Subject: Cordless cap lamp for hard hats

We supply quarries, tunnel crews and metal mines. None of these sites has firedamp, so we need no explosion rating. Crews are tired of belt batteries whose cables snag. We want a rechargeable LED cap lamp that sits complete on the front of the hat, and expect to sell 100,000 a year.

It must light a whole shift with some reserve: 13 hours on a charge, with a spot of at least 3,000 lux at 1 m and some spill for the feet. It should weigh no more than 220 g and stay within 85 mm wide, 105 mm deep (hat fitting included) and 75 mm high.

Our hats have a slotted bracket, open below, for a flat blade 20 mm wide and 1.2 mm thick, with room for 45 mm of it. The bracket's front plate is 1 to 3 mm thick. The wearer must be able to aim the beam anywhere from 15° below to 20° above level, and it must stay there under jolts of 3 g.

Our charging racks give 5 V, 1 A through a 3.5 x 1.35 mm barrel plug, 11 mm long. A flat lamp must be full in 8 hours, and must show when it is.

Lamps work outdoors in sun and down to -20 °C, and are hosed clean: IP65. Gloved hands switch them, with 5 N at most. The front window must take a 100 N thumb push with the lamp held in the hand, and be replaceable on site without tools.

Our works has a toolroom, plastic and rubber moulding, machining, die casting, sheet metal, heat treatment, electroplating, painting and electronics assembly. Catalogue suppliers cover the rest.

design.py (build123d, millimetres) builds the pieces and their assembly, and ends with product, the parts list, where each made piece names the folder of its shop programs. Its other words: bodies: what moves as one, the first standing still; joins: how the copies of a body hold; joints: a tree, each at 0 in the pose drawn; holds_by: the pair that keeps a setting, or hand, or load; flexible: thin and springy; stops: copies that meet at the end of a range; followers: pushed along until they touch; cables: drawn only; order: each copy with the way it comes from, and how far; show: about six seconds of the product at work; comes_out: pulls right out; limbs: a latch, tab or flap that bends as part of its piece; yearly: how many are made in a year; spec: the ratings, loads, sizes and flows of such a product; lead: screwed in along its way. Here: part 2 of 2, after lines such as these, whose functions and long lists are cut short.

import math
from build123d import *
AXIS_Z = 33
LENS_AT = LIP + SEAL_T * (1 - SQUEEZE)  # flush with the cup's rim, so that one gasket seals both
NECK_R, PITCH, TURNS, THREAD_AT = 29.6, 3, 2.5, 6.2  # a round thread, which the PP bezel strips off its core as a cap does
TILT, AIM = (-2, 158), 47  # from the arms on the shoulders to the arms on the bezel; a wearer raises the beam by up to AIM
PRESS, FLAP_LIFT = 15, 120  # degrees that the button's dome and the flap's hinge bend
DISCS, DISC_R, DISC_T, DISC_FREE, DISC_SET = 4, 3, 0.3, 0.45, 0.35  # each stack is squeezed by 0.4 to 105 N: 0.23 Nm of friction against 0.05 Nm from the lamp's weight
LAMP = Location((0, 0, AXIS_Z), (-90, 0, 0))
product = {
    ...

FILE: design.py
    "order": [  # the six wires are led up through the retainer's notches and soldered to the board from above; the cover carries none
        {"put": ["Body-1"]},
        {"put": ["Shock pad-1"], "from": [0, 0, 1], "travel": 70},
        {"group": "pack", "steps": [
            {"put": ["Cell-1"]},
            {"put": ["Cell-2"], "from": [0, 0, 1], "travel": 20},
            {"put": ["Cell insulator-1", "Cell insulator-2"], "from": [1, 0, 0], "travel": 10},
            {"put": ["Cell strip-1"], "from": [1, 0, 0], "travel": 10},
            {"put": ["Cell strip-2"], "from": [-1, 0, 0], "travel": 10},
            {"put": ["Thermistor-1"], "from": [0, 0, 1], "travel": 15}]},
        {"put": ["@pack"], "from": [0, 0, 1], "travel": 65},
        {"group": "optic", "steps": [
            {"put": ["Reflector-1"]},
            {"put": ["LED ring-1"], "from": [0, 1, 0], "travel": 15},
            {"put": ["LED star-1"], "from": [0, 1, 0], "travel": 15},
            {"put": ["Heat spreader-1"], "from": [0, 1, 0], "travel": 30},
            {"put": ["Spreader screw-1", "Spreader screw-2"], "from": [0, 1, 0], "travel": 15}]},
        {"put": ["@optic"], "from": [0, -1, 0], "travel": 50},
        {"put": ["Lens-1"], "from": [0, -1, 0], "travel": 15},
        {"put": ["Lens gasket-1"], "from": [0, -1, 0], "travel": 15},
        {"put": ["Bezel-1"], "from": [0, -1, 0], "travel": 15, "lead": PITCH, "at": LAMP.position},
        {"put": ["Cell retainer-1"], "from": [0, 0, 1], "travel": 35},
        {"group": "board", "steps": [
            {"put": ["Control board-1"]},
            {"put": ["Switch body-1", "Switch stem-1"], "from": [0, 0, 1], "travel": 10},
            {"put": ["Charging socket-1"], "from": [0, 0, 1], "travel": 10}]},
        {"put": ["@board"], "from": [0, 0, 1], "travel": 25},
        {"group": "lid", "steps": [
            {"put": ["Cover-1"]},
            {"put": ["Pivot insert-1"], "from": [1, 0, 0], "travel": 35},
            {"put": ["Pivot insert-2"], "from": [-1, 0, 0], "travel": 35},
            {"put": ["Button-1", "Port flap-1"], "from": [0, 0, 1], "travel": 20},
            {"put": ["Cover gasket-1"], "from": [0, 0, -1], "travel": 10}]},
        {"put": ["@lid"], "from": [0, 0, 1], "travel": 30},
        {"put": [f"Cover screw-{n}" for n in (1, 2, 3, 4)], "from": [0, 0, 1], "travel": 30},
        {"put": ["Helmet clip-1"], "from": [0, 0, 1], "travel": 70},
        *[{"put": [name], "from": [side, 0, 0], "travel": 35} for n, side in enumerate((1, -1))
          for name in (*[f"Disc spring-{n * DISCS + k + 1}" for k in range(DISCS)], f"Pivot screw-{n + 1}")],
        {"put": ["Label-1"], "from": [1, 0, 0], "travel": 10},
    ],
    "spec": {"volts": 3.7, "watts": 1.25, "run_hours": 15, "ip": 65, "size": [73.5, 92, 67.5], "grams": 199,
             "loads": [{"on": "Lens-1", "newtons": 100, "way": [0, 1, 0], "at": [0, LENS_AT, AXIS_Z]}, {"joint": "tilt", "newton_metres": 2}]},
    "show": [
        {"move": {"press": PRESS}, "seconds": 0.5},
        {"light": True, "move": {"press": 0}, "seconds": 0.7},
        {"move": {"tilt": AIM}, "seconds": 1.4},
        {"move": {"tilt": 0}, "seconds": 1.1},
        {"move": {"press": PRESS}, "seconds": 0.3},
        {"light": False, "move": {"press": 0}, "seconds": 0.4},
        {"move": {"flap": FLAP_LIFT}, "seconds": 0.9},
        {"move": {"flap": 0}, "seconds": 0.7},
    ],
}
